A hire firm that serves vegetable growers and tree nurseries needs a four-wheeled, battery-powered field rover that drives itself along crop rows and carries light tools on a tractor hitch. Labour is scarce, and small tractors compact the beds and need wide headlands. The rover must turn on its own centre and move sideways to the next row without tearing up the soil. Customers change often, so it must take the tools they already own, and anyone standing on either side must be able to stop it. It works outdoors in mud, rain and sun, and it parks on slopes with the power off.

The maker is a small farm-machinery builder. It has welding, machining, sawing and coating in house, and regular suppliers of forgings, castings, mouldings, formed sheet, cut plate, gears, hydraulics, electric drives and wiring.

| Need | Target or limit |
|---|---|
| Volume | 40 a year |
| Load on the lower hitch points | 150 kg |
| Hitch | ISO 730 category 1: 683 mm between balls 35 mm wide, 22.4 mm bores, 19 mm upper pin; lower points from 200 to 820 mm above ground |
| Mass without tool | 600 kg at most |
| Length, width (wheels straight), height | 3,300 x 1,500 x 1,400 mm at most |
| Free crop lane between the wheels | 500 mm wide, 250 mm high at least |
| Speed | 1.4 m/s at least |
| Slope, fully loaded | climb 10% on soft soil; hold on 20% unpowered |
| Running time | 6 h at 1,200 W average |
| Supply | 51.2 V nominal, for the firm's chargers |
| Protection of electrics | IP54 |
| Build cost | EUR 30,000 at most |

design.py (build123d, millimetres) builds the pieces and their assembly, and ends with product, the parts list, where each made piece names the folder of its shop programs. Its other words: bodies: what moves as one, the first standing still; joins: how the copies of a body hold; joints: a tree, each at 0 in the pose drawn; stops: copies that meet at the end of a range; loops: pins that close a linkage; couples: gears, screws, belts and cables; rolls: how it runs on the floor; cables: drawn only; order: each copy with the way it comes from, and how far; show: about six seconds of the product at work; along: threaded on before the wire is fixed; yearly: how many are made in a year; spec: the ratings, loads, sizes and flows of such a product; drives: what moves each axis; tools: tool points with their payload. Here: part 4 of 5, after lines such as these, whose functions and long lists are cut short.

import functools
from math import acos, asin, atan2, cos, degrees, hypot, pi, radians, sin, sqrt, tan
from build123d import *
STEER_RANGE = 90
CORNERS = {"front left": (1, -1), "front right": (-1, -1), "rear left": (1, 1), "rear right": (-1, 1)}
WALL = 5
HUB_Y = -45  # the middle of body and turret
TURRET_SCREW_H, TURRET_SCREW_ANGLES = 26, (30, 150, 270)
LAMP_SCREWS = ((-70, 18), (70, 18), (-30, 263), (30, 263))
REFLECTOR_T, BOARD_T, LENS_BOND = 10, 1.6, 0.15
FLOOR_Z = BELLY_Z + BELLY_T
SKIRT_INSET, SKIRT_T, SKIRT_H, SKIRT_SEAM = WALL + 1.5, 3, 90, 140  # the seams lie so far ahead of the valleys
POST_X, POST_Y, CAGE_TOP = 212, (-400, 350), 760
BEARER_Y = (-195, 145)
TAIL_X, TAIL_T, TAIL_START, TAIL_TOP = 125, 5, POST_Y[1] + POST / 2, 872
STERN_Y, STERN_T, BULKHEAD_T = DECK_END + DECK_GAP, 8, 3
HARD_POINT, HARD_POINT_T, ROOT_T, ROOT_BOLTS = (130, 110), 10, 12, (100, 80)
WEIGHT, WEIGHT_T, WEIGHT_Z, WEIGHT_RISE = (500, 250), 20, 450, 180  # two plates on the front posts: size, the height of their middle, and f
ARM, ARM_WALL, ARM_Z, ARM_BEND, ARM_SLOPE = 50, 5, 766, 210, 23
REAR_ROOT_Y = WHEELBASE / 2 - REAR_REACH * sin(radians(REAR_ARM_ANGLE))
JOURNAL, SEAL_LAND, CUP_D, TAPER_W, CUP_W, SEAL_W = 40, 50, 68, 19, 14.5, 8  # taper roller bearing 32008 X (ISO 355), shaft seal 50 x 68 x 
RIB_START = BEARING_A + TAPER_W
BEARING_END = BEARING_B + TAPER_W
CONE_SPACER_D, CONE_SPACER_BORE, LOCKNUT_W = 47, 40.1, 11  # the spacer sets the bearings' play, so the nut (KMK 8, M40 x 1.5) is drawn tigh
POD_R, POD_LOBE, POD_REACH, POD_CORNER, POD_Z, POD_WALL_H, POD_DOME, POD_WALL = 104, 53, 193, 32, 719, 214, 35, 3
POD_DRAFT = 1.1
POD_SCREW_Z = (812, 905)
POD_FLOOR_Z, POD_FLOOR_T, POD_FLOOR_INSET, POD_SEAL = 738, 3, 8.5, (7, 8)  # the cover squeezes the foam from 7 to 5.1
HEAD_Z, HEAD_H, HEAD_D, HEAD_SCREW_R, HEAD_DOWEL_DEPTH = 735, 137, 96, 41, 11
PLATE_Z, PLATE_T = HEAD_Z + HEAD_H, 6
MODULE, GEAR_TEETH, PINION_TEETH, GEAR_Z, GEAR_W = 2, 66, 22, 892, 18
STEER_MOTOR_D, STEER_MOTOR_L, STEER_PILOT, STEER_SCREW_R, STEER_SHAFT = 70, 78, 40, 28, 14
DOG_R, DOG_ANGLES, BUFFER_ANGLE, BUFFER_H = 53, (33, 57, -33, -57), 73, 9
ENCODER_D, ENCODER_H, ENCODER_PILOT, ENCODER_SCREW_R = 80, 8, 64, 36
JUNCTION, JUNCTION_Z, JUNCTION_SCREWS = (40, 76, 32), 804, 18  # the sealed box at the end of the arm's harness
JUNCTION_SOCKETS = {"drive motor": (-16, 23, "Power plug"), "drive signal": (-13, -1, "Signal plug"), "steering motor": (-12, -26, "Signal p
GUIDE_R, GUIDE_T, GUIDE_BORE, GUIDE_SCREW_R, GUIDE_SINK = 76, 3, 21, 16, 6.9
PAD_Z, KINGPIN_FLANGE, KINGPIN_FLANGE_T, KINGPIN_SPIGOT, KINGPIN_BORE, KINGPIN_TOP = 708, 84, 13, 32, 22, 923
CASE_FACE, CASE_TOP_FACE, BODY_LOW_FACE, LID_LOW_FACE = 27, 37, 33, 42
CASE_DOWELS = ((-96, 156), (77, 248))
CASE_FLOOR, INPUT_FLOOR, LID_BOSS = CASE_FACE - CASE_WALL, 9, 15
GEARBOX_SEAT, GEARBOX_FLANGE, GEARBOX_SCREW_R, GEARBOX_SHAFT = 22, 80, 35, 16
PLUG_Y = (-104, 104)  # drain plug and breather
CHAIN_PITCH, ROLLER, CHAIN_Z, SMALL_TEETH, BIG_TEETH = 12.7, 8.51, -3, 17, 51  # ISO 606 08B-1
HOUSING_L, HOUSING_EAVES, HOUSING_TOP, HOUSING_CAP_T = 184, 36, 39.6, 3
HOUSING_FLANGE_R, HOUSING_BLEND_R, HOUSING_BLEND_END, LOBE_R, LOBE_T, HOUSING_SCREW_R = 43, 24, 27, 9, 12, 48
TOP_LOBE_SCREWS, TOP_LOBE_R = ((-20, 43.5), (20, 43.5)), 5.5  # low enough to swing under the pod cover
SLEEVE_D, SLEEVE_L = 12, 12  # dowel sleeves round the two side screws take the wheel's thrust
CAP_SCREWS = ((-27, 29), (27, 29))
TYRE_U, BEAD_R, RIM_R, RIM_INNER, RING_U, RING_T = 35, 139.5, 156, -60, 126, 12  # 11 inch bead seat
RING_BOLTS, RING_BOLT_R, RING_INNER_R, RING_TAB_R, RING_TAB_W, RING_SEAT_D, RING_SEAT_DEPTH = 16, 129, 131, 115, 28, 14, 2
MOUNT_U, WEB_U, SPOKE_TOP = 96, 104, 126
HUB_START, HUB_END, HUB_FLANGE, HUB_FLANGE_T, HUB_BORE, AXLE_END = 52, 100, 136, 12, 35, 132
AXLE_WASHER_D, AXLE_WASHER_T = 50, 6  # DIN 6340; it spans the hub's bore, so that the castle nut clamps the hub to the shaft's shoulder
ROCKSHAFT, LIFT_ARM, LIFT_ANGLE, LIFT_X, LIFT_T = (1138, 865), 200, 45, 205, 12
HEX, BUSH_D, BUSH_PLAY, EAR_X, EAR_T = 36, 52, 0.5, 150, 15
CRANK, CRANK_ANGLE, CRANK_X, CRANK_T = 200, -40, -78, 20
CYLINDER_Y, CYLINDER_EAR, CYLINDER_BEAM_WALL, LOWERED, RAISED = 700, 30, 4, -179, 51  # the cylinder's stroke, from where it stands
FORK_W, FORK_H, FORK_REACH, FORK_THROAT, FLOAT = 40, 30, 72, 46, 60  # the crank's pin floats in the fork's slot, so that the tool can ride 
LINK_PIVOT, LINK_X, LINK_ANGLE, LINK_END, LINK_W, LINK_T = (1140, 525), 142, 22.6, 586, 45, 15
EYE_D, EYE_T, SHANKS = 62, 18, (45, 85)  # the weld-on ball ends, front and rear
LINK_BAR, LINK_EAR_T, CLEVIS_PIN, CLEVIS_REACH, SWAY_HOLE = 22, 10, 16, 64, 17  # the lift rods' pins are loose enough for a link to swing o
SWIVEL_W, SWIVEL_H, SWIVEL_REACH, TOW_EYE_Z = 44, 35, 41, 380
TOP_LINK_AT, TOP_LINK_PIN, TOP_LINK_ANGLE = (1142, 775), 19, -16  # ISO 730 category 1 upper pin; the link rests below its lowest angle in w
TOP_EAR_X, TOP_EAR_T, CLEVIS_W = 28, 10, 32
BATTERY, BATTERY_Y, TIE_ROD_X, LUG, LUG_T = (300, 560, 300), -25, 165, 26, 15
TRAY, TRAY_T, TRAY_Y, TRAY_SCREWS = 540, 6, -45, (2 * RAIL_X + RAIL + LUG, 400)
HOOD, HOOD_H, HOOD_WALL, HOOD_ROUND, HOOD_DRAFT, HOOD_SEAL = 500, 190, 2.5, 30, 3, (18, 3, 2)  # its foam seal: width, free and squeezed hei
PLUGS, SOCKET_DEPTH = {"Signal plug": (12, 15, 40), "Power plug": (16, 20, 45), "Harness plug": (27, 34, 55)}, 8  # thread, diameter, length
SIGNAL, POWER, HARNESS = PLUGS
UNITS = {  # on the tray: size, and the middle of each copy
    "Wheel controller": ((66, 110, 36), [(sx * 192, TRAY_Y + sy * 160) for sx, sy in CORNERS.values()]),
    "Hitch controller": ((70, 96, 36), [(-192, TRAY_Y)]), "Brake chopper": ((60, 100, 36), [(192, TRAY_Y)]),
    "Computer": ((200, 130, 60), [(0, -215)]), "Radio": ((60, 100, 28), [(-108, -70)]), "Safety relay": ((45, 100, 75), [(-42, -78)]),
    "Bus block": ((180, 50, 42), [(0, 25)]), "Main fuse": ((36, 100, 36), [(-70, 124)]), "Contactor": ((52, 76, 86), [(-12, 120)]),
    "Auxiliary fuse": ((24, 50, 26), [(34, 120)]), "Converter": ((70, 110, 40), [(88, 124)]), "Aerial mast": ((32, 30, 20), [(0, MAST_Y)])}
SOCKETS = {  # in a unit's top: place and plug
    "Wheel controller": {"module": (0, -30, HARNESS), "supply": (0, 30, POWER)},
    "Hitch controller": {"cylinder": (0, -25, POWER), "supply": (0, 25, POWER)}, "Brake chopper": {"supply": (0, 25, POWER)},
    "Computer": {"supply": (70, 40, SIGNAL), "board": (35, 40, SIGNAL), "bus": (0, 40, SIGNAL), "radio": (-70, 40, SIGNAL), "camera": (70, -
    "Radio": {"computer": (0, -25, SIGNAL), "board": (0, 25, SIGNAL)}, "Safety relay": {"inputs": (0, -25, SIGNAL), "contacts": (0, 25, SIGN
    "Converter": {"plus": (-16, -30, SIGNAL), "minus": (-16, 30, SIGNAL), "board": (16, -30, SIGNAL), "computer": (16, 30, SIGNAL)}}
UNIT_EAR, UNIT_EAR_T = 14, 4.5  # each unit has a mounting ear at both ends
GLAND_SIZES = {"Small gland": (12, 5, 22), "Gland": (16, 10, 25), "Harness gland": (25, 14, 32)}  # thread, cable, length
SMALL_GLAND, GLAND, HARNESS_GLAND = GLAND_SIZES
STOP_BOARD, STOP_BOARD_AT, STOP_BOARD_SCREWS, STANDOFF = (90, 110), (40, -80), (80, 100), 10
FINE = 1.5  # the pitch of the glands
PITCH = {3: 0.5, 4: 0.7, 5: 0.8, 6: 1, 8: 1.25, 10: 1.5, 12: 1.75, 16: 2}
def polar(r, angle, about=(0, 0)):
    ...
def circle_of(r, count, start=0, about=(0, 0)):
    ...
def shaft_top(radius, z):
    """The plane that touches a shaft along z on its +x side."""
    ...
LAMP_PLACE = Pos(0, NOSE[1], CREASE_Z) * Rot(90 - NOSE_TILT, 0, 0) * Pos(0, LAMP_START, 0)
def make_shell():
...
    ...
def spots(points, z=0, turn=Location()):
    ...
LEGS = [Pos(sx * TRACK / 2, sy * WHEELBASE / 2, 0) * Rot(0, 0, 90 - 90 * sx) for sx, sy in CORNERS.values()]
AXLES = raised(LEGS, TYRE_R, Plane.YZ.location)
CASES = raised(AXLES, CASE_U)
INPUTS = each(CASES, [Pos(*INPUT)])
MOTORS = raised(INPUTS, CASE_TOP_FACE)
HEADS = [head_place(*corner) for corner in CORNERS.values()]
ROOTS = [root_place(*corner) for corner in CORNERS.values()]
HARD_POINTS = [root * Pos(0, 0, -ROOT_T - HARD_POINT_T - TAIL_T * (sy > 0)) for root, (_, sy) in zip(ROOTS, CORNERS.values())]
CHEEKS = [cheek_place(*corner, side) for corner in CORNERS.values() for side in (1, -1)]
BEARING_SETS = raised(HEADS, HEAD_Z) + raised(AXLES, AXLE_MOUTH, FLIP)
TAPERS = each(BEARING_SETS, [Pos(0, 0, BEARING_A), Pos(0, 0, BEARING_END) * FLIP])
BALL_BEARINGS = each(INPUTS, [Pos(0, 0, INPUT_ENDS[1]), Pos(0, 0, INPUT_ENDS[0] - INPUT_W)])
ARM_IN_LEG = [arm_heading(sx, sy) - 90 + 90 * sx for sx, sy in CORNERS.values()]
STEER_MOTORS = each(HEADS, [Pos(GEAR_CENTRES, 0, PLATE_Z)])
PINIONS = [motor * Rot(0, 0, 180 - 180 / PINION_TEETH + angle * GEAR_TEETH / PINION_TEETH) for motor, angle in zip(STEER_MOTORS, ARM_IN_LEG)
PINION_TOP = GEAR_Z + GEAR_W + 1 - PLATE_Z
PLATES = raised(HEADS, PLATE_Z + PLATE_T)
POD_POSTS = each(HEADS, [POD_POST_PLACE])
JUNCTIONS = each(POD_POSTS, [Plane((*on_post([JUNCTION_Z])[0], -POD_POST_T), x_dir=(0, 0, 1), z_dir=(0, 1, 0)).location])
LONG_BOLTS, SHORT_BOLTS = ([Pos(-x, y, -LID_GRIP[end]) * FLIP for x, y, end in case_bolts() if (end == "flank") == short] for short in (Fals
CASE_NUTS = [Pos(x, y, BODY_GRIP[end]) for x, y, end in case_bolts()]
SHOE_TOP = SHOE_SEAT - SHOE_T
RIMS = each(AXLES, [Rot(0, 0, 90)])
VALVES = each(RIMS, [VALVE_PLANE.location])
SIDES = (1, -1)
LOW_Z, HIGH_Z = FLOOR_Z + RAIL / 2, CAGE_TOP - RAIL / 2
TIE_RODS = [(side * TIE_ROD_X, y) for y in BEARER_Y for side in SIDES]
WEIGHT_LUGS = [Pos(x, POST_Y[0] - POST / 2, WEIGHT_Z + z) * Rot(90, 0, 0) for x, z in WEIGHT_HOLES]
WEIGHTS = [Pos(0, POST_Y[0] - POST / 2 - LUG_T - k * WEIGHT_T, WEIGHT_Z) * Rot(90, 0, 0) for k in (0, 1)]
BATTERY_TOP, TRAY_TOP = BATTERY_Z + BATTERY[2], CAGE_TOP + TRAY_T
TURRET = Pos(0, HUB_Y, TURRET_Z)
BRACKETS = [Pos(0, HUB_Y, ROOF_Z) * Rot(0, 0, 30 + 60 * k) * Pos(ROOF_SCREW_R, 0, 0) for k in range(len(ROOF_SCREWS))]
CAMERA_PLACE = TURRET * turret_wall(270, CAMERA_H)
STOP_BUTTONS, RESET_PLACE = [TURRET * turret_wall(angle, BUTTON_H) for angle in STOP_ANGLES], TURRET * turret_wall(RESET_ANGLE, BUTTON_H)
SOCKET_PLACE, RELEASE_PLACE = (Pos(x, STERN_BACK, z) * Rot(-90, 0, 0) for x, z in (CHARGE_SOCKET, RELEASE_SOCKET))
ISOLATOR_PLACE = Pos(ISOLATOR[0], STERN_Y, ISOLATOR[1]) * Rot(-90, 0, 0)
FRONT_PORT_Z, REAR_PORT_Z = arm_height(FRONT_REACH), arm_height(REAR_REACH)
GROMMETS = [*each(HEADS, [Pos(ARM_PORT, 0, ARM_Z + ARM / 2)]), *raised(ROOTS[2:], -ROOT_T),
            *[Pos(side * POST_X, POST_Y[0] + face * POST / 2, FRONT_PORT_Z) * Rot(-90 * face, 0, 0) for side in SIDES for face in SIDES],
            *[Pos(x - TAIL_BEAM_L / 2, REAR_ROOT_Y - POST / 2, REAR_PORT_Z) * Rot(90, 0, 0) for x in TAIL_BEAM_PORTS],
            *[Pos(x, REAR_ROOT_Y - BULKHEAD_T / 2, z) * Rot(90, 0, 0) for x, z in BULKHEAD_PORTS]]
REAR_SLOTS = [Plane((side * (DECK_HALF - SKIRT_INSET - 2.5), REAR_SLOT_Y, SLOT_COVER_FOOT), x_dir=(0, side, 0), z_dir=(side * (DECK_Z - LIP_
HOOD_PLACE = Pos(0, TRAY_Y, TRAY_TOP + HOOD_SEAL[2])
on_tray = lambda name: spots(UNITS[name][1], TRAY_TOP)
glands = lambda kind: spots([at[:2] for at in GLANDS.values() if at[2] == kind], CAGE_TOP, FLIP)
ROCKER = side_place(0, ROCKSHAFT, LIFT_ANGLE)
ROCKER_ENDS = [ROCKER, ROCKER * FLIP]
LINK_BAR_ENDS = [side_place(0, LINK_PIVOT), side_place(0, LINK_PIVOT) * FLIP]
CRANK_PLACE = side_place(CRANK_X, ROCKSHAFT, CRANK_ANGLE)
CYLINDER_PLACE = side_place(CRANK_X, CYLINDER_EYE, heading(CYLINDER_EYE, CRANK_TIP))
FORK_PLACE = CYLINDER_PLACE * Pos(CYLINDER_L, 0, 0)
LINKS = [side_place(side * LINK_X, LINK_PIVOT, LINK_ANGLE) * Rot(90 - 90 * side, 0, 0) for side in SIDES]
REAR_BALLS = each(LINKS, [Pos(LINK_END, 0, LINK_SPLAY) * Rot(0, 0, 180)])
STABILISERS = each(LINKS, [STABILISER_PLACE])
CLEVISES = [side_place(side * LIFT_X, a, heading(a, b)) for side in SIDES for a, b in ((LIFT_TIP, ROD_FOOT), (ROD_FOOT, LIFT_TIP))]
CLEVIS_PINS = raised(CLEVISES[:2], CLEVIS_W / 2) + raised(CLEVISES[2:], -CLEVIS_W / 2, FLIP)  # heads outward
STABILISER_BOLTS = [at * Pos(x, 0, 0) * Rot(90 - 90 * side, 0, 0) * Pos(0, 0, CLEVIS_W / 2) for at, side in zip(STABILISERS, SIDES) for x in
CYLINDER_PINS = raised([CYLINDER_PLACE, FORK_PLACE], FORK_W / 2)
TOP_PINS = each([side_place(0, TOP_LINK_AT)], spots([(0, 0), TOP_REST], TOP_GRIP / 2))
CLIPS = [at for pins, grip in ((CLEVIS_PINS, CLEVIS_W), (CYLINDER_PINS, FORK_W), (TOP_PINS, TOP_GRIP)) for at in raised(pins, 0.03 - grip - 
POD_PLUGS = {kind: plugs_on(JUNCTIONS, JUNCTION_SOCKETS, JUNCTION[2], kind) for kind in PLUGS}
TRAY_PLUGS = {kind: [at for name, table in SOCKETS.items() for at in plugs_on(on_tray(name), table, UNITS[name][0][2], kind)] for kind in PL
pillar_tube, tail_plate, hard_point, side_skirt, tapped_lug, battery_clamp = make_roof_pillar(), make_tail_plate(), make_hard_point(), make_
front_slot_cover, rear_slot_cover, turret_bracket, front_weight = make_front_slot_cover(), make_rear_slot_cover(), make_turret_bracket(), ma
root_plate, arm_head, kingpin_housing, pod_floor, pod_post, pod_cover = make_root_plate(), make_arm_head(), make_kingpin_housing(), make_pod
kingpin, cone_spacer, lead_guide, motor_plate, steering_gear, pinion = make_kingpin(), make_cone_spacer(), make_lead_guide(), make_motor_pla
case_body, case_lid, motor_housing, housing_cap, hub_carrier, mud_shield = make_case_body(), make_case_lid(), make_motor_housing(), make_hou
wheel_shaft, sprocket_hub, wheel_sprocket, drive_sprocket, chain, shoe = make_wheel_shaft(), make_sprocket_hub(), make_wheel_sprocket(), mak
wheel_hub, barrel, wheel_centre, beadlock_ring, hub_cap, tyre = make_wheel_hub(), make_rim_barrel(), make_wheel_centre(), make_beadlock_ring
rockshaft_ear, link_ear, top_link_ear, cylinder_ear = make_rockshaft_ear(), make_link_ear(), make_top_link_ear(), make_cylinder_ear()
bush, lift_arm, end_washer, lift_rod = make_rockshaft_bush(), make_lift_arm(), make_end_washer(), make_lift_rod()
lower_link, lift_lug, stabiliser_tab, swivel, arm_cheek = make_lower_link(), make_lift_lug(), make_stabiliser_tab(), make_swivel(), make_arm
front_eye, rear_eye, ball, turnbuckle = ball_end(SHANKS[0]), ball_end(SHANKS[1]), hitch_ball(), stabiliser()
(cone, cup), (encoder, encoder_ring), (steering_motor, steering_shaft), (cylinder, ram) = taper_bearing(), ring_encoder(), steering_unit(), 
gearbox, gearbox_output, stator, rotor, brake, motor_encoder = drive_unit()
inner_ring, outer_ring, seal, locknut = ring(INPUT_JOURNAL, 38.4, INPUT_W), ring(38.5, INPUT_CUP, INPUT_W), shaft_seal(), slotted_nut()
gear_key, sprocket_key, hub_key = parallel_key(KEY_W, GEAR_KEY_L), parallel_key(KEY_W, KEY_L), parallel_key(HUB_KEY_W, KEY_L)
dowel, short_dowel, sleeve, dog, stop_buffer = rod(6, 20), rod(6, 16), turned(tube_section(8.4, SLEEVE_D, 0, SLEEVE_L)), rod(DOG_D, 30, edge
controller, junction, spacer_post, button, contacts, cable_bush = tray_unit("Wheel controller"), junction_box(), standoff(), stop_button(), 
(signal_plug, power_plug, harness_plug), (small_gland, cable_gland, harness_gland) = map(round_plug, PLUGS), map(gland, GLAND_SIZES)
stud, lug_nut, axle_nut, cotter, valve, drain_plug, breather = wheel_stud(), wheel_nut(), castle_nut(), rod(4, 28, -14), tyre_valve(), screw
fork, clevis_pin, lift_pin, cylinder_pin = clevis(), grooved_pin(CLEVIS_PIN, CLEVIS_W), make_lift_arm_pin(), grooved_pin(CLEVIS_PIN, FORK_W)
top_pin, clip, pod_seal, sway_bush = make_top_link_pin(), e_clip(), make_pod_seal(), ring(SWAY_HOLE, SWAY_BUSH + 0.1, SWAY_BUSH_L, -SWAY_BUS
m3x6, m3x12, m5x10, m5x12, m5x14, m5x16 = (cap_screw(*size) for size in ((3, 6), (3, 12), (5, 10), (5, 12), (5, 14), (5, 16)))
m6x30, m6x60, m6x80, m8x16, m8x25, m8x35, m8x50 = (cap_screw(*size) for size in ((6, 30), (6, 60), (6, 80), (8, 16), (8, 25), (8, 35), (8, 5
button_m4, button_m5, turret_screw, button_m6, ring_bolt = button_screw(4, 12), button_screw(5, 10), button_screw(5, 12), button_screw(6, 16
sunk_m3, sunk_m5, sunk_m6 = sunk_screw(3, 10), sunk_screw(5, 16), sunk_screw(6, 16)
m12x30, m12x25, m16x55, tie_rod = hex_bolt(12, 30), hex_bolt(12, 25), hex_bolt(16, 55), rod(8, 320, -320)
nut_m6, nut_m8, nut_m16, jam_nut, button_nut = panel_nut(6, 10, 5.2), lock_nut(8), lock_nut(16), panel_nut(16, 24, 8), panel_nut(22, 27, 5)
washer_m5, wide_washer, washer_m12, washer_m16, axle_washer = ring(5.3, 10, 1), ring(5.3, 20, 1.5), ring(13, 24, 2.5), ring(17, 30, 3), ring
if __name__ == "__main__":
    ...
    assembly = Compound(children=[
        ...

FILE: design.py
        Pos(0, HUB_Y, CAGE_TOP + PILLAR_L) * make_roof_ring(),  # Roof ring-1
        *[side_place(x, (0, 0)) * tail_plate for x in (TAIL_X - TAIL_T, -TAIL_X)],  # Tail plate
        *[at * hard_point for at in HARD_POINTS],  # Hard point
        Pos(-TAIL_BEAM_L / 2, REAR_ROOT_Y, REAR_PORT_Z) * make_tail_beam(),  # Tail beam-1
        Pos(TAIL_T - TAIL_X, CYLINDER_Y, LOW_Z) * make_cylinder_beam(),  # Cylinder beam-1
        Pos(0, STERN_BACK, 0) * Rot(90, 0, 0) * make_stern_plate(),  # Stern plate-1
        Pos(0, REAR_ROOT_Y + BULKHEAD_T / 2, 0) * Rot(90, 0, 0) * make_tail_bulkhead(),  # Tail bulkhead-1
        Pos(0, 0, FLOOR_Z + SKIRT_H / 2) * make_nose_skirt(),  # Nose skirt-1
        *[Pos(0, 0, FLOOR_Z + SKIRT_H / 2) * Rot(0, turn, 0) * side_skirt for turn in (0, 180)],  # Side skirt
        *[front_slot_place(side) * front_slot_cover for side in SIDES],  # Front slot cover
        *[at * rear_slot_cover for at in REAR_SLOTS],  # Rear slot cover
        *[at * tapped_lug for at in spots(TIE_RODS, BATTERY_Z) + spots(TRAY_HOLES, CAGE_TOP - LUG_T) + WEIGHT_LUGS],  # Tapped lug
        *[side_place(side * EAR_X, ROCKSHAFT) * rockshaft_ear for side in SIDES],  # Rockshaft ear
        *[at * link_ear for at in (*[side_place(side * x, LINK_PIVOT) for side in SIDES for x in LINK_EARS], side_place(0, (LINK_PIVOT[0], TOW_EYE_Z)))],  # Link ear
        *[side_place(side * TOP_EAR_X, TOP_LINK_AT) * top_link_ear for side in SIDES],  # Top link ear
        *[side_place(CRANK_X + side * (FORK_W / 2 - 4), CYLINDER_EYE, 90) * cylinder_ear for side in SIDES],  # Cylinder ear
        *[at * front_weight for at in WEIGHTS],  # Front weight
        *[at * m8x50 for at in raised(WEIGHT_LUGS, LUG_T + 2 * WEIGHT_T)],  # Weight screw

        HEADS[0] * ARM_KNEE * make_front_left_arm(),  # Front left arm-1
        HEADS[1] * ARM_KNEE * make_front_right_arm(),  # Front right arm-1
        HEADS[2] * ARM_KNEE * make_rear_left_arm(),  # Rear left arm-1
        HEADS[3] * ARM_KNEE * make_rear_right_arm(),  # Rear right arm-1
        *[at * root_plate for at in raised(ROOTS, -ROOT_T)],  # Root plate
        *[at * arm_cheek for at in CHEEKS],  # Arm cheek
        *[at * washer_m12 for at in each(HARD_POINTS, spots(ROOT_HOLES, 0, FLIP))],  # Arm washer
        *[at * m12x25 for at in each(HARD_POINTS[:2], spots(ROOT_HOLES, -2.5, FLIP))],  # Front arm bolt
        *[at * m12x30 for at in each(HARD_POINTS[2:], spots(ROOT_HOLES, -2.5, FLIP))],  # Rear arm bolt
        *[at * arm_head for at in raised(HEADS, ARM_Z)],  # Arm head
        *[at * kingpin_housing for at in raised(HEADS, HEAD_Z)],  # Kingpin housing
        *[at * pod_floor for at in raised(HEADS, POD_FLOOR_Z)],  # Pod floor
        *[at * pod_seal for at in raised(HEADS, POD_FLOOR_Z)],  # Pod seal
        *[at * pod_post for at in POD_POSTS],  # Pod post
        *[at * pod_cover for at in raised(HEADS, POD_Z)],  # Pod cover
        *[at * button_m5 for at in each(raised(HEADS, POD_Z), [pod_end(z) * Rot(0, -POD_DRAFT, 0) for z in POD_SCREW_Z])],  # Pod cover screw

        *[at * cone for at in TAPERS],  # Taper bearing cone
        *[at * cup for at in TAPERS],  # Taper bearing cup
        *[at * cone_spacer for at in raised(BEARING_SETS, RIB_START)],  # Cone spacer
        *[at * seal for at in BEARING_SETS],  # Shaft seal
        *[at * locknut for at in raised(LEGS, GEAR_Z + GEAR_W) + raised(AXLES, SPROCKET_HUB_START, FLIP)],  # Locknut

        *[at * kingpin for at in raised(LEGS, PAD_Z)],  # Kingpin
        *[at * m8x25 for at in each(LEGS, spots(KINGPIN_HOLES, PAD_Z + KINGPIN_FLANGE_T))],  # Kingpin screw
        *[at * dowel for at in each(LEGS, [Pos(*KINGPIN_DOWEL_AT, PAD_Z - 10)])],  # Kingpin dowel
        *[at * lead_guide for at in raised(LEGS, KINGPIN_TOP)],  # Lead guide
        *[at * sunk_m3 for at in each(LEGS, spots(GUIDE_SCREWS, KINGPIN_TOP + GUIDE_T - 0.09))],  # Guide screw
        *[at * gear_key for at in each(LEGS, [shaft_top(JOURNAL / 2, GEAR_KEY_AT).location])],  # Gear key
        *[at * steering_gear for at in raised(LEGS, GEAR_Z)],  # Steering gear
        *[leg * Pos(*polar(-DOG_R, angle), GEAR_Z + GEAR_W - 30) * dog for leg, angle in zip(LEGS, ARM_IN_LEG)],  # Stop dog
        *[at * motor_plate for at in raised(HEADS, PLATE_Z)],  # Motor plate
        *[at * sunk_m6 for at in each(PLATES, spots(HEAD_SCREWS, -0.08))],  # Motor plate screw
        *[at * short_dowel for at in each(HEADS, spots(HEAD_DOWELS, PLATE_Z - HEAD_DOWEL_DEPTH))],  # Motor plate dowel
        *[at * stop_buffer for at in each(PLATES, spots(BUFFERS))],  # Stop buffer
        *[at * button_m6 for at in each(PLATES, spots(BUFFERS, BUFFER_H))],  # Buffer screw
        *[at * encoder for at in PLATES],  # Steering encoder
        *[at * encoder_ring for at in PLATES],  # Steering encoder ring
        *[at * m3x12 for at in each(PLATES, spots(ENCODER_SCREWS, ENCODER_H))],  # Encoder screw
        *[at * steering_motor for at in STEER_MOTORS],  # Steering gearmotor
        *[at * steering_shaft for at in PINIONS],  # Steering motor shaft
        *[at * m5x16 for at in each(PLATES, spots(STEER_SCREWS))],  # Steering motor screw
        *[at * pinion for at in raised(PINIONS, GEAR_Z - 1 - PLATE_Z)],  # Steering pinion
        *[at * wide_washer for at in raised(PINIONS, PINION_TOP)],  # Pinion washer
        *[at * m5x12 for at in raised(PINIONS, PINION_TOP + 1.5)],  # Pinion screw with thread lock
        *[at * junction for at in JUNCTIONS],  # Junction box
        *[at * sunk_m5 for at in each(POD_POSTS, spots(JUNCTION_HOLES, -0.1))],  # Junction screw

        *[at * case_body for at in CASES],  # Case body
        *[at * Rot(0, 180, 0) * case_lid for at in CASES],  # Case lid
        *[at * dowel for at in each(CASES, spots(CASE_DOWELS, -10))],  # Case dowel
        *[at * m6x80 for at in each(CASES, LONG_BOLTS)],  # Long case screw
        *[at * m6x60 for at in each(CASES, SHORT_BOLTS)],  # Short case screw
        *[at * nut_m6 for at in each(CASES, CASE_NUTS)],  # Case nut
        *[at * drain_plug for at in each(CASES, [Pos(0, PLUG_Y[0], BODY_LOW_FACE)])],  # Drain plug
        *[at * breather for at in each(CASES, [Pos(0, PLUG_Y[1], BODY_LOW_FACE)])],  # Breather
        *[at * motor_housing for at in MOTORS],  # Motor housing
        *[at * sleeve for at in each(MOTORS, spots(SLEEVES, -SLEEVE_L / 2))],  # Dowel sleeve
        *[at * m8x35 for at in each(MOTORS, spots(HOUSING_SCREWS, LOBE_T))],  # Motor housing screw
        *[at * m6x30 for at in each(MOTORS, spots(TOP_LOBE_SCREWS, LOBE_T))],  # Top lobe screw
        *[at * housing_cap for at in raised(MOTORS, HOUSING_L)],  # Housing cap
        *[at * button_m4 for at in each(MOTORS, spots(CAP_SCREWS, HOUSING_L + HOUSING_CAP_T))],  # Housing cap screw
        *[at * gearbox for at in MOTORS],  # Drive gearbox
        *[at * gearbox_output for at in MOTORS],  # Gearbox output
        *[at * stator for at in MOTORS],  # Drive stator
        *[at * rotor for at in MOTORS],  # Drive rotor
        *[at * brake for at in MOTORS],  # Drive brake
        *[at * motor_encoder for at in MOTORS],  # Drive encoder
        *[at * m5x16 for at in each(INPUTS, spots(GEARBOX_SCREWS, GEARBOX_SEAT + 6))],  # Gearbox screw
        *[at * drive_sprocket for at in INPUTS],  # Drive sprocket
        *[at * inner_ring for at in BALL_BEARINGS],  # Ball bearing inner ring
        *[at * outer_ring for at in BALL_BEARINGS],  # Ball bearing outer ring
        *[at * chain for at in raised(CASES, CHAIN_Z)],  # Chain
        *[at * shoe for at in each(CASES, [SHOE_PLACE])],  # Chain shoe
        *[at * washer_m5 for at in each(CASES, spots(SHOE_HOLES, SHOE_TOP, FLIP))],  # Shoe washer
        *[at * m5x14 for at in each(CASES, spots(SHOE_HOLES, SHOE_TOP - 1, FLIP))],  # Shoe screw
        *[at * hub_carrier for at in AXLES],  # Hub carrier
        *[at * m8x25 for at in each(CASES, spots(CARRIER_SCREWS, CASE_FLOOR + SPOT_FACE, FLIP))],  # Carrier screw
        *[at * mud_shield for at in raised(AXLES, SHIELD_U)],  # Mud shield

        *[at * wheel_shaft for at in AXLES],  # Wheel shaft
        *[at * sprocket_key for at in each(AXLES, [shaft_top(JOURNAL / 2, SPROCKET_KEY_AT).location])],  # Sprocket key
        *[at * sprocket_hub for at in AXLES],  # Sprocket hub
        *[at * wheel_sprocket for at in raised(AXLES, SPROCKET_U)],  # Wheel sprocket
        *[at * m8x16 for at in each(AXLES, spots(SPROCKET_SCREWS, SPROCKET_U, FLIP))],  # Sprocket screw with thread lock
        *[at * hub_key for at in each(AXLES, [shaft_top(HUB_BORE / 2, HUB_KEY_AT).location])],  # Hub key
        *[at * wheel_hub for at in AXLES],  # Wheel hub
        *[at * stud for at in each(AXLES, spots(STUDS, MOUNT_U - HUB_FLANGE_T))],  # Wheel stud
        *[at * axle_washer for at in raised(AXLES, HUB_END)],  # Axle washer
        *[at * axle_nut for at in raised(AXLES, HUB_END + AXLE_WASHER_T)],  # Castle nut
        *[at * cotter for at in raised(AXLES, CROSS_PIN_AT, ALONG_X)],  # Spring pin
        *[at * barrel for at in RIMS],  # Rim barrel
        *[at * valve for at in VALVES],  # Tyre valve
        *[at * Rot(0, 0, 7.5) * tyre for at in AXLES],  # Tyre
        *[at * wheel_centre for at in AXLES],  # Wheel centre
        *[at * beadlock_ring for at in raised(AXLES, RING_U)],  # Beadlock ring
        *[at * ring_bolt for at in each(AXLES, spots(RING_HOLES, RING_U + RING_T - RING_SEAT_DEPTH))],  # Ring bolt
        *[at * lug_nut for at in each(AXLES, spots(STUDS, WEB_U))],  # Wheel nut
        *[at * hub_cap for at in AXLES],  # Hub cap

        ROCKER * make_rockshaft(),  # Rockshaft-1
        *[at * bush for at in raised(ROCKER_ENDS, BUSH_START)],  # Rockshaft bush
        *[ROCKER * Pos(0, 0, side * LIFT_X) * lift_arm for side in SIDES],  # Lift arm
        *[at * end_washer for at in raised(ROCKER_ENDS, ROCKSHAFT_HALF)],  # End washer
        *[at * m12x25 for at in raised(ROCKER_ENDS, ROCKSHAFT_HALF + 5)],  # End bolt with thread lock
        CRANK_PLACE * make_crank(),  # Crank-1
        CRANK_PLACE * CRANK_SCREW * Pos(0, 0, HEX / 2 + 16 - HUB_R) * rod(8, 16, -16).cut(socket(4, 0, 6)),  # Crank screw-1
        CYLINDER_PLACE * cylinder,  # Hitch cylinder-1
        CYLINDER_PLACE * ram,  # Cylinder rod-1
        FORK_PLACE * make_float_fork(),  # Float fork-1
        LINK_BAR_ENDS[0] * make_link_bar(),  # Link bar-1
        *[at * LINK_BAR_PLACE * lower_link for at in LINKS],  # Lower link
        *[at * front_eye for at in LINKS],  # Front ball end
        *[at * ball for at in LINKS],  # Front ball
        *[at * rear_eye for at in REAR_BALLS],  # Rear ball end
        *[at * ball for at in REAR_BALLS],  # Rear ball
        *[side_place(side * LIFT_X, ROD_FOOT, LINK_ANGLE + 90) * lift_lug for side in SIDES],  # Lift lug
        *[at * TAB_PLACE * stabiliser_tab for at in LINKS],  # Stabiliser tab
        *[at * SWIVEL_PLACE * swivel for at in LINKS],  # Swivel
        *[at * turnbuckle for at in STABILISERS],  # Stabiliser
        *[at * washer_m16 for at in raised(LINK_BAR_ENDS, LINK_OUTER)],  # Link washer
        *[at * nut_m16 for at in raised(LINK_BAR_ENDS, LINK_OUTER + 3)],  # Link nut
        *[at * Pos((ROD_L - LIFT_ROD_L) / 2, 0, 0) * ALONG_X * lift_rod for at in CLEVISES[::2]],  # Lift rod
        *[at * fork for at in CLEVISES],  # Clevis
        *[at * sway_bush for at in CLEVISES],  # Tension bush
        *[at * Pos(CLEVIS_REACH + 32, 0, 0) * ALONG_X * jam_nut for at in CLEVISES],  # Jam nut
        side_place(0, TOP_LINK_AT, TOP_LINK_ANGLE) * top_link(),  # Top link-1
        *[at * lift_pin for at in CLEVIS_PINS[::2]],  # Lift arm pin
        *[at * clevis_pin for at in CLEVIS_PINS[1::2]],  # Link pin
        *[at * m16x55 for at in STABILISER_BOLTS],  # Stabiliser bolt
        *[at * nut_m16 for at in raised(STABILISER_BOLTS, -CLEVIS_W, FLIP)],  # Stabiliser nut
        *[at * cylinder_pin for at in CYLINDER_PINS],  # Cylinder pin
        *[at * top_pin for at in TOP_PINS],  # Top link pin
        *[at * clip for at in CLIPS],  # Pin clip

        Pos(0, BATTERY_Y, BATTERY_Z) * battery(),  # Battery-1
        *[at * tie_rod for at in spots(TIE_RODS, BATTERY_TOP + 22)],  # Tie rod
        *[Pos(0, y, BATTERY_TOP) * battery_clamp for y in BEARER_Y],  # Battery clamp
        *[at * nut_m8 for at in spots(TIE_RODS, BATTERY_TOP + CLAMP_T)],  # Clamp nut
        Pos(0, 0, CAGE_TOP) * make_tray(),  # Tray-1
        *[at * m8x16 for at in spots(TRAY_HOLES, TRAY_TOP)],  # Tray screw
        *[at * controller for at in on_tray("Wheel controller")],  # Wheel controller
        on_tray("Hitch controller")[0] * tray_unit("Hitch controller"),  # Hitch controller-1
        on_tray("Brake chopper")[0] * tray_unit("Brake chopper"),  # Brake chopper-1
        on_tray("Computer")[0] * tray_unit("Computer"),  # Computer-1
        on_tray("Radio")[0] * tray_unit("Radio"),  # Radio-1
        on_tray("Safety relay")[0] * tray_unit("Safety relay"),  # Safety relay-1
        on_tray("Bus block")[0] * tray_unit("Bus block"),  # Bus block-1
        on_tray("Main fuse")[0] * tray_unit("Main fuse"),  # Main fuse-1
        on_tray("Contactor")[0] * tray_unit("Contactor"),  # Contactor-1
        on_tray("Auxiliary fuse")[0] * tray_unit("Auxiliary fuse"),  # Auxiliary fuse-1
        on_tray("Converter")[0] * tray_unit("Converter"),  # Converter-1
        on_tray("Aerial mast")[0] * tray_unit("Aerial mast"),  # Aerial mast-1
        *[at * m5x10 for at in spots(UNIT_HOLES, TRAY_TOP + UNIT_EAR_T)],  # Unit screw
        *[at * spacer_post for at in spots(BOARD_HOLES, TRAY_TOP)],  # Standoff
        Pos(*STOP_BOARD_AT, TRAY_TOP + STANDOFF) * make_stop_board(),  # Stop board-1
        *[at * m3x6 for at in spots(BOARD_HOLES, TRAY_TOP + STANDOFF + BOARD_T)],  # Board screw
        *[at * signal_plug for at in POD_PLUGS[SIGNAL] + TRAY_PLUGS[SIGNAL]],  # Signal plug
        *[at * power_plug for at in (*POD_PLUGS[POWER], *TRAY_PLUGS[POWER], CYLINDER_PLACE * CYLINDER_SOCKET)],  # Power plug
        *[at * harness_plug for at in TRAY_PLUGS[HARNESS]],  # Harness plug
        *[at * small_gland for at in glands(SMALL_GLAND)],  # Small gland
        *[at * cable_gland for at in glands(GLAND)],  # Gland
        *[at * harness_gland for at in glands(HARNESS_GLAND)],  # Harness gland
        Pos(0, TRAY_Y, TRAY_TOP) * hood_seal(),  # Hood seal-1
        HOOD_PLACE * make_hood(),  # Hood-1
        *[at * button_m5 for at in each([HOOD_PLACE], spots(HOOD_SCREWS, HOOD_WALL + 0.05))],  # Hood screw
        RELEASE_PLACE * panel_fitting(18),  # Release socket-1
        SOCKET_PLACE * charge_socket(),  # Charge socket-1
        SOCKET_PLACE * Pos(0, 0, -STERN_T) * FLIP * panel_nut(39, 46, 7),  # Socket nut-1
        ISOLATOR_PLACE * isolator(),  # Isolator-1
        ISOLATOR_PLACE * Pos(0, 0, STERN_T) * button_nut,  # Isolator nut-1
        *[at * cable_bush for at in GROMMETS],  # Grommet

        make_shell(),  # Shell-1
        make_deck_cover(),  # Deck cover-1
        LAMP_PLACE * make_lamp_board(),  # Lamp board-1
        LAMP_PLACE * Pos(0, 0, BOARD_T) * make_lamp_reflector(),  # Lamp reflector-1
        LAMP_PLACE * Pos(0, 0, LENS_BOND) * make_lamp_lens(),  # Lamp lens-1
        *[at * button_m4 for at in each([LAMP_PLACE], spots(LAMP_SCREWS, -WALL, FLIP))],  # Lamp screw
        *[at * turret_bracket for at in BRACKETS],  # Turret bracket
        *[at * button_m6 for at in raised(BRACKETS, BRACKET_T)],  # Roof screw
        TURRET * make_turret(),  # Turret-1
        TURRET * make_turret_bead(),  # Turret bead-1
        *[TURRET * turret_wall(angle, TURRET_SCREW_H) * turret_screw for angle in TURRET_SCREW_ANGLES],  # Turret screw
        CAMERA_PLACE * camera(),  # Camera-1
        CAMERA_PLACE * Pos(0, 0, -WALL - 0.3) * FLIP * panel_nut(24, 32, 6),  # Camera nut-1
        *[at * button for at in STOP_BUTTONS],  # Stop button
        *[at * contacts for at in STOP_BUTTONS],  # Contact block

        RESET_PLACE * panel_fitting(10),  # Reset button-1
        *[at * FLIP * button_nut for at in (*raised([*STOP_BUTTONS, RESET_PLACE], -WALL - 0.27), RELEASE_PLACE * Pos(0, 0, -STERN_T))],  # Button nut
    ])


# ---------------------------------------------------------------- pieces

YELLOW, BLUE, GREEN, ORANGE, RED, DARK_RED, GOLD = "#e8c860", "#1e7ae6", "#4e9a3c", "#e88a30", "#d02020", "#98202a", "#e0a828"
S235, S355, C45, ALLOY = "mild steel S235", "structural steel S355", "steel C45", "alloy steel 42CrMo4"
PLATE_ALU, SHEET_ALU, CAST_ALU = "aluminium 6061-T6", "aluminium 5052-H32", "aluminium A356"  # the foundry delivers the castings aged to T6
FRAME_PAINT = "#4a1418 paint"
FRAME_PIECES = ("Belly plate", "Front post", "Rear post", "Rail", "Cross tube", "Brace", "Roof pillar", "Roof ring", "Nose skirt", "Side skirt", "Tail bulkhead", "Tapped lug")
STRONG_FRAME_PIECES = ("Tail plate", "Hard point", "Tail beam", "Cylinder beam", "Stern plate", "Rockshaft ear", "Link ear", "Top link ear", "Cylinder ear")
ARMS = [f"{corner.capitalize()} arm" for corner in CORNERS]
MADE = [  # material, finish, pieces
    (S235, FRAME_PAINT, FRAME_PIECES), (S355, FRAME_PAINT, STRONG_FRAME_PIECES), (S235, f"{YELLOW} paint", ("Front slot cover", "Rear slot cover")),
    (S355, f"{ORANGE} paint", (*ARMS, "Root plate", "Arm cheek", "Arm head", "Kingpin housing", "Pod floor", "Pod post")),
    ("ASA", f"{YELLOW} plastic", ("Shell", "Deck cover", "Turret", "Pod cover")), ("ASA", "#b8b8b8 plastic", ("Hood",)), ("PC", "clear", ("Lamp lens",)), (PLATE_ALU, "chrome", ("Lamp reflector",)),
    (CAST_ALU, f"{BLUE} paint", ("Case body", "Case lid")), ("ductile iron", f"{GREEN} paint", ("Motor housing",)), (SHEET_ALU, f"{GREEN} paint", ("Housing cap",)),
    (CAST_ALU, "#c8c8c8 paint", ("Rim barrel",)), (PLATE_ALU, f"{DARK_RED} paint", ("Wheel centre", "Hub cap")), (PLATE_ALU, f"{GOLD} paint", ("Beadlock ring",)),
    (ALLOY, "steel", ("Kingpin", "Wheel shaft")), (ALLOY, "blackened steel", ("Steering gear", "Steering pinion", "Drive sprocket")), (C45, "steel", ("Wheel sprocket", "Sprocket hub")),
    (C45, "zinc steel", ("Wheel hub", "Rockshaft", "Link bar", "Lift arm pin", "Top link pin")), (S355, "zinc steel", ("Hub carrier", "Motor plate", "Float fork", "Swivel")), (S355, "steel", ("Cone spacer",)),
    (S235, "zinc steel", ("End washer", "Battery clamp", "Turret bracket")), (SHEET_ALU, "aluminium", ("Tray",)), ("phosphor bronze", "bronze", ("Rockshaft bush",)),
    (S355, f"{RED} paint", ("Lift arm", "Crank")), (C45, f"{RED} paint", ("Lift rod",)), (S355, "#26262a paint", ("Lower link", "Lift lug", "Stabiliser tab")),
    ("acetal (POM)", "white plastic", ("Chain shoe", "Lead guide")), ("rubber EPDM", "black rubber", ("Mud shield",)), ("FR4", "white paint", ("Lamp board",)), ("FR4", "green paint", ("Stop board",)),
    (S235, FRAME_PAINT, ("Post cap", "Front weight"))]
STANDARD = {  # screws are set with thread lock; those that touch a plastic cover have a nylon patch instead, and those through the case's wall or the tray thread sealant
    # Kingpin, motor housing and top lobe screws are of class 10.9, tightened to 25 kN (M8) and 13 kN (M6); the case screws are of class 8.8, tightened to 9 kN.
    "ISO4762 M3x6": ["Board screw"], "ISO4762 M3x12": ["Encoder screw"], "ISO4762 M5x10": ["Unit screw"], "ISO4762 M5x12": ["Pinion screw with thread lock"], "ISO4762 M5x16": ["Steering motor screw", "Gearbox screw"],
    "ISO4762 M5x14": ["Shoe screw"], "ISO4762 M6x30": ["Top lobe screw"], "ISO4762 M6x60": ["Short case screw"], "ISO4762 M6x80": ["Long case screw"], "ISO4762 M8x16": ["Sprocket screw with thread lock", "Tray screw"],
    "ISO4762 M8x25": ["Kingpin screw", "Carrier screw"], "ISO4762 M8x35": ["Motor housing screw"], "ISO4762 M8x50": ["Weight screw"], "ISO7380 M4x12": ["Housing cap screw", "Lamp screw"], "ISO7380 M5x10": ["Pod cover screw", "Hood screw"],
    "ISO7380 M5x12": ["Turret screw"], "ISO7380 M6x16": ["Roof screw", "Buffer screw"], "ISO7380 M6x30": ["Ring bolt"], "ISO10642 M3x10": ["Guide screw"], "ISO10642 M5x16": ["Junction screw"],
    "ISO10642 M6x16": ["Motor plate screw"], "ISO4026 M8x16": ["Crank screw"], "ROD M8x320": ["Tie rod"],
    "ISO4017 M12x25": ["End bolt with thread lock", "Front arm bolt"], "ISO4017 M12x30": ["Rear arm bolt"], "ISO4017 M16x55": ["Stabiliser bolt"],
    "ISO4032 M6": ["Case nut"], "ISO7040 M8": ["Clamp nut"], "ISO7040 M16": ["Link nut", "Stabiliser nut"],
    "ISO4035 M16": ["Jam nut"], "ISO7089 M5": ["Shoe washer"], "ISO7089 M12": ["Arm washer"], "ISO7089 M16": ["Link washer"],
    "ISO2338 6x16": ["Motor plate dowel"], "ISO2338 6x20": ["Case dowel", "Kingpin dowel"], "DIN6799 12": ["Pin clip"]}
SCREW_FINISH = {"Pod cover screw": f"{YELLOW} paint", "Turret screw": f"{YELLOW} paint", "Housing cap screw": f"{GREEN} paint",
                **dict.fromkeys(("Ring bolt", "End bolt with thread lock", "Crank screw", "Kingpin screw", "Front arm bolt", "Rear arm bolt", "Stabiliser bolt", "Weight screw"), "zinc steel"),
                **dict.fromkeys(("Long case screw", "Short case screw", "Case nut", "Motor housing screw", "Top lobe screw"), "#303034 paint")}  # zinc flake with a black top coat


def rounded(vector):
    return [round(c, 4) + 0 for c in Vector(vector)]


def point(place, *xyz):
    return rounded((place * Pos(*xyz)).position)


def way(place, *xyz):
    return rounded((place * Pos(*xyz)).position - place.position)


def thread(d, pitch, start, end, at=(0, 0), male=False):
    return {"male": male, "d": d, "pitch": pitch, "from": [*at, start], "to": [*at, end]}


def bought(name, grams, finish="steel", material="steel", *threads, **more):
    return {"bought": name, "grams": grams, "finish": finish, "material": material, **({"threads": list(threads)} if threads else {}), **more}


def thread_at(place, d, pitch, depth):
    """A tapped hole that hangs from a place."""
    return {"male": False, "d": d, "pitch": pitch, "from": point(place, 0, 0, 0), "to": point(place, 0, 0, -depth)}


def socket_threads(table, top):
    return [thread(PLUGS[kind][0], 1, top, top - SOCKET_DEPTH, (x, y)) for x, y, kind in table.values()]


def tray_piece(name, sold_as, grams, finish="black plastic", material="plastic"):
    return {name: bought(sold_as, grams, finish, material, *socket_threads(SOCKETS.get(name, {}), UNITS[name][0][2]))}


PLANNED = {"Tapped lug": {"threads": [thread(8, PITCH[8], 0, LUG_T)]}}
GEARMOTOR = "brushless servo motor 48 V 750 W 3000 rpm with planetary gearbox 20:1, power-off magnet brake 12 V 4 N m, encoder and flying leads"
STEER_GEARMOTOR = "flat brushless servo motor 48 V 150 W 3000 rpm with gearbox 100:1"
FRONT_END, REAR_END = (f"weld-on ball end, category 1, shank {length} mm" for length in SHANKS)
ACTUATOR = f"electric cylinder 48 V 6 kN, stroke {STROKE} mm, IP66, self-locking screw, with potentiometer and limit switches"
TAPER, BALL, RING_ENCODER = "taper roller bearing 32008 X", "sealed ball bearing 6906-2RS C3", "absolute ring encoder, 55 mm bore"
BOUGHT = {
    "Taper bearing cone": bought(TAPER, 180), "Taper bearing cup": bought(TAPER, 100), "Ball bearing inner ring": bought(BALL, 20), "Ball bearing outer ring": bought(BALL, 28),
    "Shaft seal": bought("shaft seal 50 x 68 x 8", 26, "black rubber", "rubber NBR"),
    "Locknut": bought("lock nut KMK 8, M40 x 1.5, with locking insert and grub screw", 100, "steel", "steel", thread(JOURNAL, 1.5, 0, LOCKNUT_W)),
    "Gear key": bought("key DIN 6885 A 12 x 8 x 45", 32), "Sprocket key": bought("key DIN 6885 A 12 x 8 x 40", 28), "Hub key": bought("key DIN 6885 A 10 x 8 x 40", 24),
    "Stop buffer": bought("steel bush 6 x 18 x 9 with urethane tyre", 10, "blackened steel"), "Stop dog": bought("hardened dowel pin ISO 8734 10 x 30", 18),
    "Pod seal": bought("self-adhesive foam strip 7 x 8, 0.8 m", 7, "black rubber", "foam"), "Dowel sleeve": bought("dowel sleeve 12 x 8.4 x 12", 5),
    "Steering encoder": bought(RING_ENCODER, 30, "black plastic", "plastic"), "Steering encoder ring": bought(RING_ENCODER, 20),
    "Steering gearmotor": bought(STEER_GEARMOTOR, 1450, "dark grey paint", "steel", *[thread(5, 0.8, 0, -12, at) for at in circle_of(STEER_SCREW_R, 4, 45)]),
    "Steering motor shaft": bought(STEER_GEARMOTOR, 110, "steel", "steel", thread(5, 0.8, PINION_TOP - 0.5, PINION_TOP - 13.5)),
    "Pinion washer": bought("wide washer 5.3 x 20 x 1.5", 3, "zinc steel"),
    "Junction box": bought("junction box IP67 with a 45 A socket and three coded M12 sockets", 170, "black plastic", "plastic",
                           *socket_threads(JUNCTION_SOCKETS, JUNCTION[2]), *[thread_at(at, 5, 0.8, 10) for at in JUNCTION_THREADS]),
    **{name: bought(sold_as, grams, "black plastic", "plastic", thread(PLUGS[name][0], 1, 0, 1 - SOCKET_DEPTH, male=True))
       for name, sold_as, grams in ((SIGNAL, "coded plug M12", 18), (POWER, "keyed plug, 45 A", 40), (HARNESS, "keyed hybrid plug, 45 A, with signal contacts", 110))},
    **{name: bought(f"cable gland M{d} x 1.5 with seal, IP68", d, "black plastic", "plastic", thread(d, FINE, 0, -8, male=True)) for name, (d, *_) in GLAND_SIZES.items()},
    "Drain plug": bought("screw plug DIN 908 M12 x 1.5 with captive seal", 12, "zinc steel", "steel", thread(12, 1.5, 0, -12, male=True)),
    "Breather": bought("breather vent M12 x 1.5 with captive seal", 20, "zinc steel", "steel", thread(12, 1.5, 0, -12, male=True)),
    "Drive gearbox": bought(GEARMOTOR, 850), "Gearbox output": bought(GEARMOTOR, 430), "Drive rotor": bought(GEARMOTOR, 720),
    "Drive stator": bought(GEARMOTOR, 1450, "black paint"),
    "Drive brake": bought(GEARMOTOR, 380), "Drive encoder": bought(GEARMOTOR, 40, "black plastic", "plastic"),
    "Chain": bought(f"roller chain 08B-1, {CHAIN_LINKS} links, one of them cranked", 820, "blackened steel"),
    "Wheel stud": bought("knurled wheel stud M10 x 1.25", 30, "zinc steel", "steel", thread(10, 1.25, HUB_FLANGE_T, 39, male=True)),
    "Wheel nut": bought("closed wheel nut M10 x 1.25", 110, "#9aa0a6 paint", "steel", thread(10, 1.25, 0, 21)),
    "Axle washer": bought("hardened washer DIN 6340 21 x 50 x 6", 76, "zinc steel"),  # the castle nut is tightened on it to 200 N m at least
    "Castle nut": bought("castle nut DIN 935 M20 x 1.5", 70, "zinc steel", "steel", thread(20, 1.5, 0, 16)), "Spring pin": bought("spring pin ISO 8752 4 x 28", 2, "blackened steel", "spring steel"),
    "Tyre": bought("tubeless ATV tyre 24 x 9-11", 8500, "#303032 rubber", "rubber NR"),
    "Tyre valve": bought("screw-in tyre valve M10 x 1 with seal", 14, "steel", "brass", thread(10, 1, 0, -9, male=True)),
    "Hitch cylinder": bought(ACTUATOR, 5700, "dark grey paint", "aluminium", thread_at(CYLINDER_SOCKET, PLUGS[POWER][0], 1, SOCKET_DEPTH)),
    "Cylinder rod": bought(ACTUATOR, 1100, "steel", "steel", {"male": True, "d": 16, "pitch": 2, "from": [round(ROD_END, 3), 0, 0], "to": [round(ROD_END + 22, 3), 0, 0]}),
    "Front ball end": bought(FRONT_END, 330, "#26262a paint"), "Front ball": bought(FRONT_END, 210), "Rear ball end": bought(REAR_END, 580, "#26262a paint"), "Rear ball": bought(REAR_END, 210),
    "Stabiliser": bought("turnbuckle M16 with two forks and lock nuts, 400 to 540 mm", 1350, "zinc steel"),
    "Tension bush": bought("slotted spring steel tension bush DIN 1498 17 x 21 x 14", 13, "blackened steel"),
    "Clevis": bought("fork head DIN 71752 G16 x 64", 410, f"{RED} paint", "steel", {"male": False, "d": 16, "pitch": 2, "from": [CLEVIS_REACH, 0, 0], "to": [CLEVIS_REACH + 32, 0, 0]}),
    "Top link": bought("top link, category 1, 480 to 720 mm", 2600, "#26262a paint"), "Link pin": bought("grooved headed pin 16 x 32", 80, "zinc steel"),
    "Cylinder pin": bought("grooved headed pin 16 x 40", 92, "zinc steel"),
    "Battery": bought("LiFePO4 battery 51.2 V 150 Ah with management, protection and thermistors", 68000, "dark grey paint"),
    **tray_piece("Computer", "fanless computer 12 V 25 W with CAN, RTK receiver and tilt sensor", 1500, "dark grey paint", "aluminium"),
    **tray_piece("Radio", "radio remote receiver 12 V with two stop contacts", 180), **tray_piece("Converter", "DC-DC converter 48 V to 12 V 150 W, short-circuit proof", 450, "aluminium", "aluminium"),
    **tray_piece("Main fuse", "fuse 150 A 80 V in its holder", 160), **tray_piece("Auxiliary fuse", "fuse 10 A 80 V in its holder", 35),
    **tray_piece("Contactor", "contactor 200 A with precharge and mirror contact, 12 V coil", 430), **tray_piece("Bus block", "fused distribution block 48 V, 5 x 40 A and 15 A, with signal junction", 560),
    **tray_piece("Wheel controller", "two-channel brushless controller 48 V, 45 A and 10 A peak, CANopen, with safe torque off", 420, "dark grey paint", "aluminium"),
    **tray_piece("Brake chopper", "brake chopper 48 V with resistor and thermal cut-out, 59 V threshold", 380, "aluminium", "aluminium"),
    **tray_piece("Safety relay", "two-channel safety relay 12 V with monitored reset and three force-guided contacts 6 A", 260, "yellow plastic"),
    **tray_piece("Hitch controller", "DC motor controller 48 V 15 A, CANopen, with safe torque off", 280, "dark grey paint", "aluminium"),
    **tray_piece("Aerial mast", "GNSS and radio aerial on its mast", 600, "white plastic"), "Hood seal": bought("self-adhesive foam strip 18 x 3, 2.1 m", 16, "black rubber", "foam"),
    "Standoff": bought("hexagon standoff M3 x 10", 2, "brass", "brass", thread(3, 0.5, 0, -6, male=True), thread(3, 0.5, STANDOFF, STANDOFF - 6)),
    "Charge socket": bought("charging socket 58 V 30 A with cap", 120, "black plastic", "plastic", thread(39, 1.5, 0, -34, male=True)),
    "Socket nut": bought("panel nut M39 x 1.5", 6, "black plastic", "plastic", thread(39, 1.5, 0, 7)),
    "Isolator": bought("battery isolator switch 250 A with key", 350, "red plastic", "plastic", thread(22, 1, 0, 18, male=True)),
    "Isolator nut": bought("panel nut M22 x 1", 2, "black plastic", "plastic", thread(22, 1, 0, 5)), "Grommet": bought("cable grommet 25 x 18", 3, "black rubber", "rubber EPDM"),
    "Camera": bought("bullet camera 12 V, IP67", 140, "black paint", "aluminium", thread(24, 1.5, 0, -50, male=True)),
    "Camera nut": bought("panel nut M24 x 1.5", 5, "black plastic", "plastic", thread(24, 1.5, 0, 6)),
    "Stop button": bought("latching emergency stop button, 22 mm, IP65", 40, "red plastic", "plastic", thread(22, 1, 0, -30, male=True)),
    "Contact block": bought("sealed contact block with two positively opening NC contacts", 35, "black plastic", "plastic", thread(22, 1, BLOCK_AT, BLOCK_AT - 13)),
    "Reset button": bought("push button, 22 mm, one NO contact, IP67", 25, "blue plastic", "plastic", thread(22, 1, 0, -30, male=True)),
    "Release socket": bought("two-pole socket 12 V 10 A with cap, 22 mm, IP67", 30, "black plastic", "plastic", thread(22, 1, 0, -30, male=True)),
    "Button nut": bought("panel nut M22 x 1", 2, "black plastic", "plastic", thread(22, 1, 0, 5)),
    "Turret bead": bought("self-adhesive edge trim with sealing lip, 2.8 m", 420, f"{YELLOW} rubber", "rubber EPDM")}


# ---------------------------------------------------------------- bodies, joins and joints

PER_CORNER = {"Arm washer": 4, "Front arm bolt": 4, "Rear arm bolt": 4, "Pod cover screw": 2, "Kingpin screw": 4, "Motor plate screw": 4, "Motor plate dowel": 2, "Stop buffer": 2, "Buffer screw": 2,
              "Encoder screw": 3, "Steering motor screw": 4, "Arm cheek": 2, "Guide screw": 2, "Signal plug": 3, "Dowel sleeve": 2, "Case nut": len(CASE_NUTS),
              "Junction screw": 2, "Case dowel": 2, "Long case screw": len(LONG_BOLTS), "Short case screw": len(SHORT_BOLTS), "Motor housing screw": 3, "Top lobe screw": 2, "Housing cap screw": 2, "Gearbox screw": 4,
              "Ball bearing inner ring": 2, "Ball bearing outer ring": 2, "Shoe washer": 2, "Shoe screw": 2, "Carrier screw": 6, "Sprocket screw with thread lock": 6, "Wheel stud": 4, "Ring bolt": RING_BOLTS,
              "Wheel nut": 4, "Taper bearing cone": 2, "Taper bearing cup": 2}


def of(k, *names):
    """The copies in wheel module k; the wheel shafts' bearing sets count on from 4."""
    return [f"{name}-{k * PER_CORNER.get(name, 1) + i + 1}" for name in names for i in range(PER_CORNER.get(name, 1))]


def copies(name, *numbers):
    return [f"{name}-{n}" for n in numbers or (1, 2)]


def hinge(name, on, at, axis, **more):
    return {"name": name, "type": "hinge", "on": on, "moves": more.pop("moves", name), "at": list(at), "axis": list(axis), **more}


X, Y, Z = [1, 0, 0], [0, 1, 0], [0, 0, 1]
back = lambda direction: [-c + 0 for c in direction]
bodies, joins, joints, couples, drives, stops = {"frame": []}, [], [], [], [], []


def join(how, first, *others):
    joins.extend([first, other, how] for other in others)


EARS = copies("Link ear", *range(1, 2 * len(LINK_EARS) + 2))
# The rockshaft ears and the link ears are each held in line on a mandrel while they are welded.
join("weld", "Belly plate-1", *copies("Front post"), *copies("Rear post"), *copies("Rail"), *copies("Cross tube", 1, 2, 3, 4), *copies("Tail plate"), *copies("Side skirt"), "Nose skirt-1", "Stern plate-1")
join("weld", "Stern plate-1", *copies("Tail plate"), *copies("Side skirt"), *copies("Rockshaft ear"), *EARS, *copies("Top link ear"))
join("weld", "Tail beam-1", *copies("Hard point", 3, 4))
join("weld", "Cylinder beam-1", "Belly plate-1", *copies("Tail plate"), *copies("Cylinder ear"))
join("weld", "Roof ring-1", *copies("Roof pillar", 1, 2, 3, 4))
join("weld", "Nose skirt-1", *copies("Side skirt"))
join("weld", "Tail bulkhead-1", "Belly plate-1", "Tail beam-1", *copies("Tail plate"))
for n in (1, 2):
    join("weld", f"Front post-{n}", f"Rail-{n}", f"Rail-{n + 2}", f"Hard point-{n}", *copies("Cross tube", 1, 5), *copies("Tapped lug", 11 - n, 10 + n))
    join("weld", f"Post cap-{n}", f"Front post-{n}", f"Rail-{n + 2}", "Cross tube-5")
    join("weld", f"Rear post-{n}", f"Rail-{n}", f"Rail-{n + 2}", *copies("Cross tube", 2, 6))
    join("weld", f"Rail-{n}", f"Brace-{n}", *copies("Cross tube", 3, 4, 7, 8))
    join("weld", f"Rail-{n + 2}", f"Brace-{n}", *copies("Tapped lug", 7 - n, 6 + n))
    join("weld", f"Tail plate-{n}", f"Hard point-{n + 2}", *copies("Cross tube", 2, 6))
    join("weld", f"Side skirt-{n}", f"Front slot cover-{n}", f"Rear slot cover-{n}")
    join("weld", f"Cross tube-{n + 4}", *copies("Roof pillar", 2 * n - 1, 2 * n))
    join("weld", f"Cross tube-{n + 2}", *copies("Tapped lug", 2 * n - 1, 2 * n))
join("glue", "Shell-1", "Lamp lens-1", "Deck cover-1")  # the lens sits on butyl, which lets go when it is warmed, so that the lamp can be opened
join("glue", "Turret-1", "Turret bead-1")
join("glue", "Tray-1", "Hood seal-1")
for n, wall in enumerate([*copies("Arm head", 1, 2, 3, 4), *copies("Tail plate"), *copies("Front post", 1, 1, 2, 2), *copies("Tail beam", 1, 1), *["Tail bulkhead-1"] * len(BULKHEAD_PORTS)], 1):
    join("press", wall, f"Grommet-{n}")

# The case's joint, the hub carrier, the motor housing and its cap and the kingpin's flange close on liquid flange sealant, which isn't drawn
# In the case's joint it is a rigid anaerobic one, on bare, activated faces, and no silicone: it keeps the lid from sliding on the body as the leg bends.
# Steering ends at the controller's range; 2 degrees further, the dog meets a buffer, so that the motor's cable can't be wound up.
for k, corner in enumerate(CORNERS):
    one = lambda name, k=k: of(k, name)[0]
    steering, wheel, sprocket, motor, pinion_joint = (f"{corner} {part}" for part in ("steering", "wheel", "sprocket", "motor", "pinion"))
    leg = f"{corner} leg"
    bodies[leg] = of(k, "Kingpin", "Kingpin screw", "Kingpin dowel", "Lead guide", "Guide screw", "Taper bearing cone", "Cone spacer", "Gear key", "Steering gear", "Stop dog", "Locknut", "Steering encoder ring", "Case body", "Case lid", "Case dowel",
                     "Long case screw", "Short case screw", "Case nut", "Drain plug", "Breather", "Motor housing", "Dowel sleeve", "Motor housing screw", "Top lobe screw", "Housing cap", "Housing cap screw", "Drive gearbox", "Drive stator",
                     "Drive brake", "Drive encoder", "Gearbox screw", "Ball bearing outer ring", "Chain", "Chain shoe", "Shoe washer", "Shoe screw", "Hub carrier", "Carrier screw",
                     "Mud shield") + of(k + 4, "Taper bearing cup", "Shaft seal")
    bodies[wheel] = of(k, "Wheel shaft", "Sprocket key", "Sprocket hub", "Wheel sprocket", "Sprocket screw with thread lock", "Hub key", "Wheel hub", "Wheel stud", "Axle washer", "Castle nut", "Spring pin", "Rim barrel",
                       "Tyre valve", "Tyre", "Wheel centre", "Beadlock ring", "Ring bolt", "Wheel nut", "Hub cap") + of(k + 4, "Taper bearing cone", "Cone spacer", "Locknut")
    bodies[sprocket], bodies[motor] = of(k, "Drive sprocket", "Ball bearing inner ring", "Gearbox output"), of(k, "Drive rotor")
    bodies[pinion_joint] = of(k, "Steering pinion", "Steering motor shaft", "Pinion washer", "Pinion screw with thread lock")
    join("weld", one("Arm head"), f"{ARMS[k]}-1", *of(k, "Kingpin housing", "Pod floor", "Pod post"))
    join("weld", one("Root plate"), f"{ARMS[k]}-1", *of(k, "Arm cheek"))
    join("weld", f"{ARMS[k]}-1", *of(k, "Arm cheek"))
    join("weld", one("Pod floor"), one("Kingpin housing"))
    join("press", one("Kingpin housing"), *of(k, "Taper bearing cup", "Shaft seal", "Motor plate dowel"))
    join("press", one("Hub carrier"), *of(k + 4, "Taper bearing cup", "Shaft seal"))
    join("press", one("Case body"), *of(k, "Case dowel", "Dowel sleeve"), one("Ball bearing outer ring"))
    join("press", one("Motor housing"), one("Kingpin dowel"))
    join("press", one("Drive sprocket"), *of(k, "Ball bearing inner ring"))
    join("press", one("Steering gear"), one("Stop dog"))
    join("glue", one("Pod floor"), one("Pod seal"))
    join("glue", one("Steering gear"), one("Steering encoder ring"))
    join("press", one("Wheel hub"), *of(k, "Wheel stud"))
    join("press", one("Wheel centre"), one("Hub cap"))
    join("press", one("Wheel shaft"), one("Spring pin"))
    joints += [hinge(steering, "frame", point(LEGS[k], 0, 0, HEAD_Z + BEARING_END / 2), Z, moves=leg, range=[-STEER_RANGE, STEER_RANGE]),
               hinge(pinion_joint, "frame", point(STEER_MOTORS[k], 0, 0, 0), Z), hinge(wheel, leg, point(AXLES[k], 0, 0, AXLE_MOUTH - BEARING_END / 2), X),
               hinge(sprocket, leg, point(INPUTS[k], 0, 0, 0), X), hinge(motor, leg, point(MOTORS[k], 0, 0, KINGPIN_AT), X)]
    couples += [{"follows": pinion_joint, "drive": steering, "ratio": -GEAR_TEETH / PINION_TEETH, "between": of(k, "Steering pinion", "Steering gear")},
                {"follows": sprocket, "drive": wheel, "between": of(k, "Drive sprocket", "Wheel sprocket"), "belt": one("Chain")},
                {"follows": motor, "drive": sprocket, "ratio": 20, "between": of(k, "Drive rotor", "Gearbox output"), "unit": True}]
    drives += [{"joint": steering, "by": of(k, "Steering gearmotor", "Steering motor shaft"), "rated": 80, "peak": 160, "speed": 60},
               {"joint": wheel, "by": of(k, "Drive stator", "Drive rotor"), "rated": 120, "peak": 240, "speed": 300, "brake": True}]

TOP_LINK_SWING = 71.2 - TOP_LINK_ANGLE
AT_REST = {"hitch float.slide": 0}  # the weight of links and tool keeps the crank's pin at the near end of its slot
bodies["rockshaft"] = ["Rockshaft-1", "Crank-1", "Crank screw-1", *copies("Rockshaft bush"), *copies("Lift arm"), *copies("End washer"), *copies("End bolt with thread lock"), *copies("Tension bush", 1, 3)]
CYLINDER_PLUG = f"Power plug-{len(POD_PLUGS[POWER] + TRAY_PLUGS[POWER]) + 1}"
bodies["cylinder"], bodies["ram"] = ["Hitch cylinder-1", CYLINDER_PLUG], ["Cylinder rod-1", "Float fork-1"]
bodies["crank pin"], bodies["top link"] = ["Cylinder pin-2", "Pin clip-6"], ["Top link-1"]
joints += [hinge("rockshaft", "frame", (0, *ROCKSHAFT), X), hinge("cylinder", "frame", (CRANK_X, *CYLINDER_EYE), X),
           {"name": "hitch lift", "type": "slide", "on": "cylinder", "moves": "ram", "at": point(CYLINDER_PLACE, 400, 0, 0), "axis": way(CYLINDER_PLACE, 1, 0, 0), "range": [LOWERED, RAISED], "after": AT_REST},
           {"name": "hitch float", "type": "turn-slide", "about": X, "on": "ram", "moves": "crank pin", "at": [CRANK_X, *CRANK_TIP], "axis": way(CYLINDER_PLACE, 1, 0, 0), "range": {"slide": [0, FLOAT]},
            "after": {"hitch lift": LOWERED}, "holds_by": "load"},
           hinge("top link", "frame", (0, *TOP_LINK_AT), X, range=[0, TOP_LINK_SWING], holds_by="hand")]
stops += [{"joint": "top link", "at": 0, "between": ["Top link-1", "Top link pin-2"]}, {"joint": "top link", "at": TOP_LINK_SWING, "between": ["Top link-1", "Rockshaft-1"]}]
stops += [{"joint": "hitch float.slide", "at": end, "between": ["Cylinder pin-2", "Float fork-1"]} for end in (0, FLOAT)]
loops = [{"between": ["crank pin", "rockshaft"], "at": [CRANK_X, *CRANK_TIP], "axis": X}]
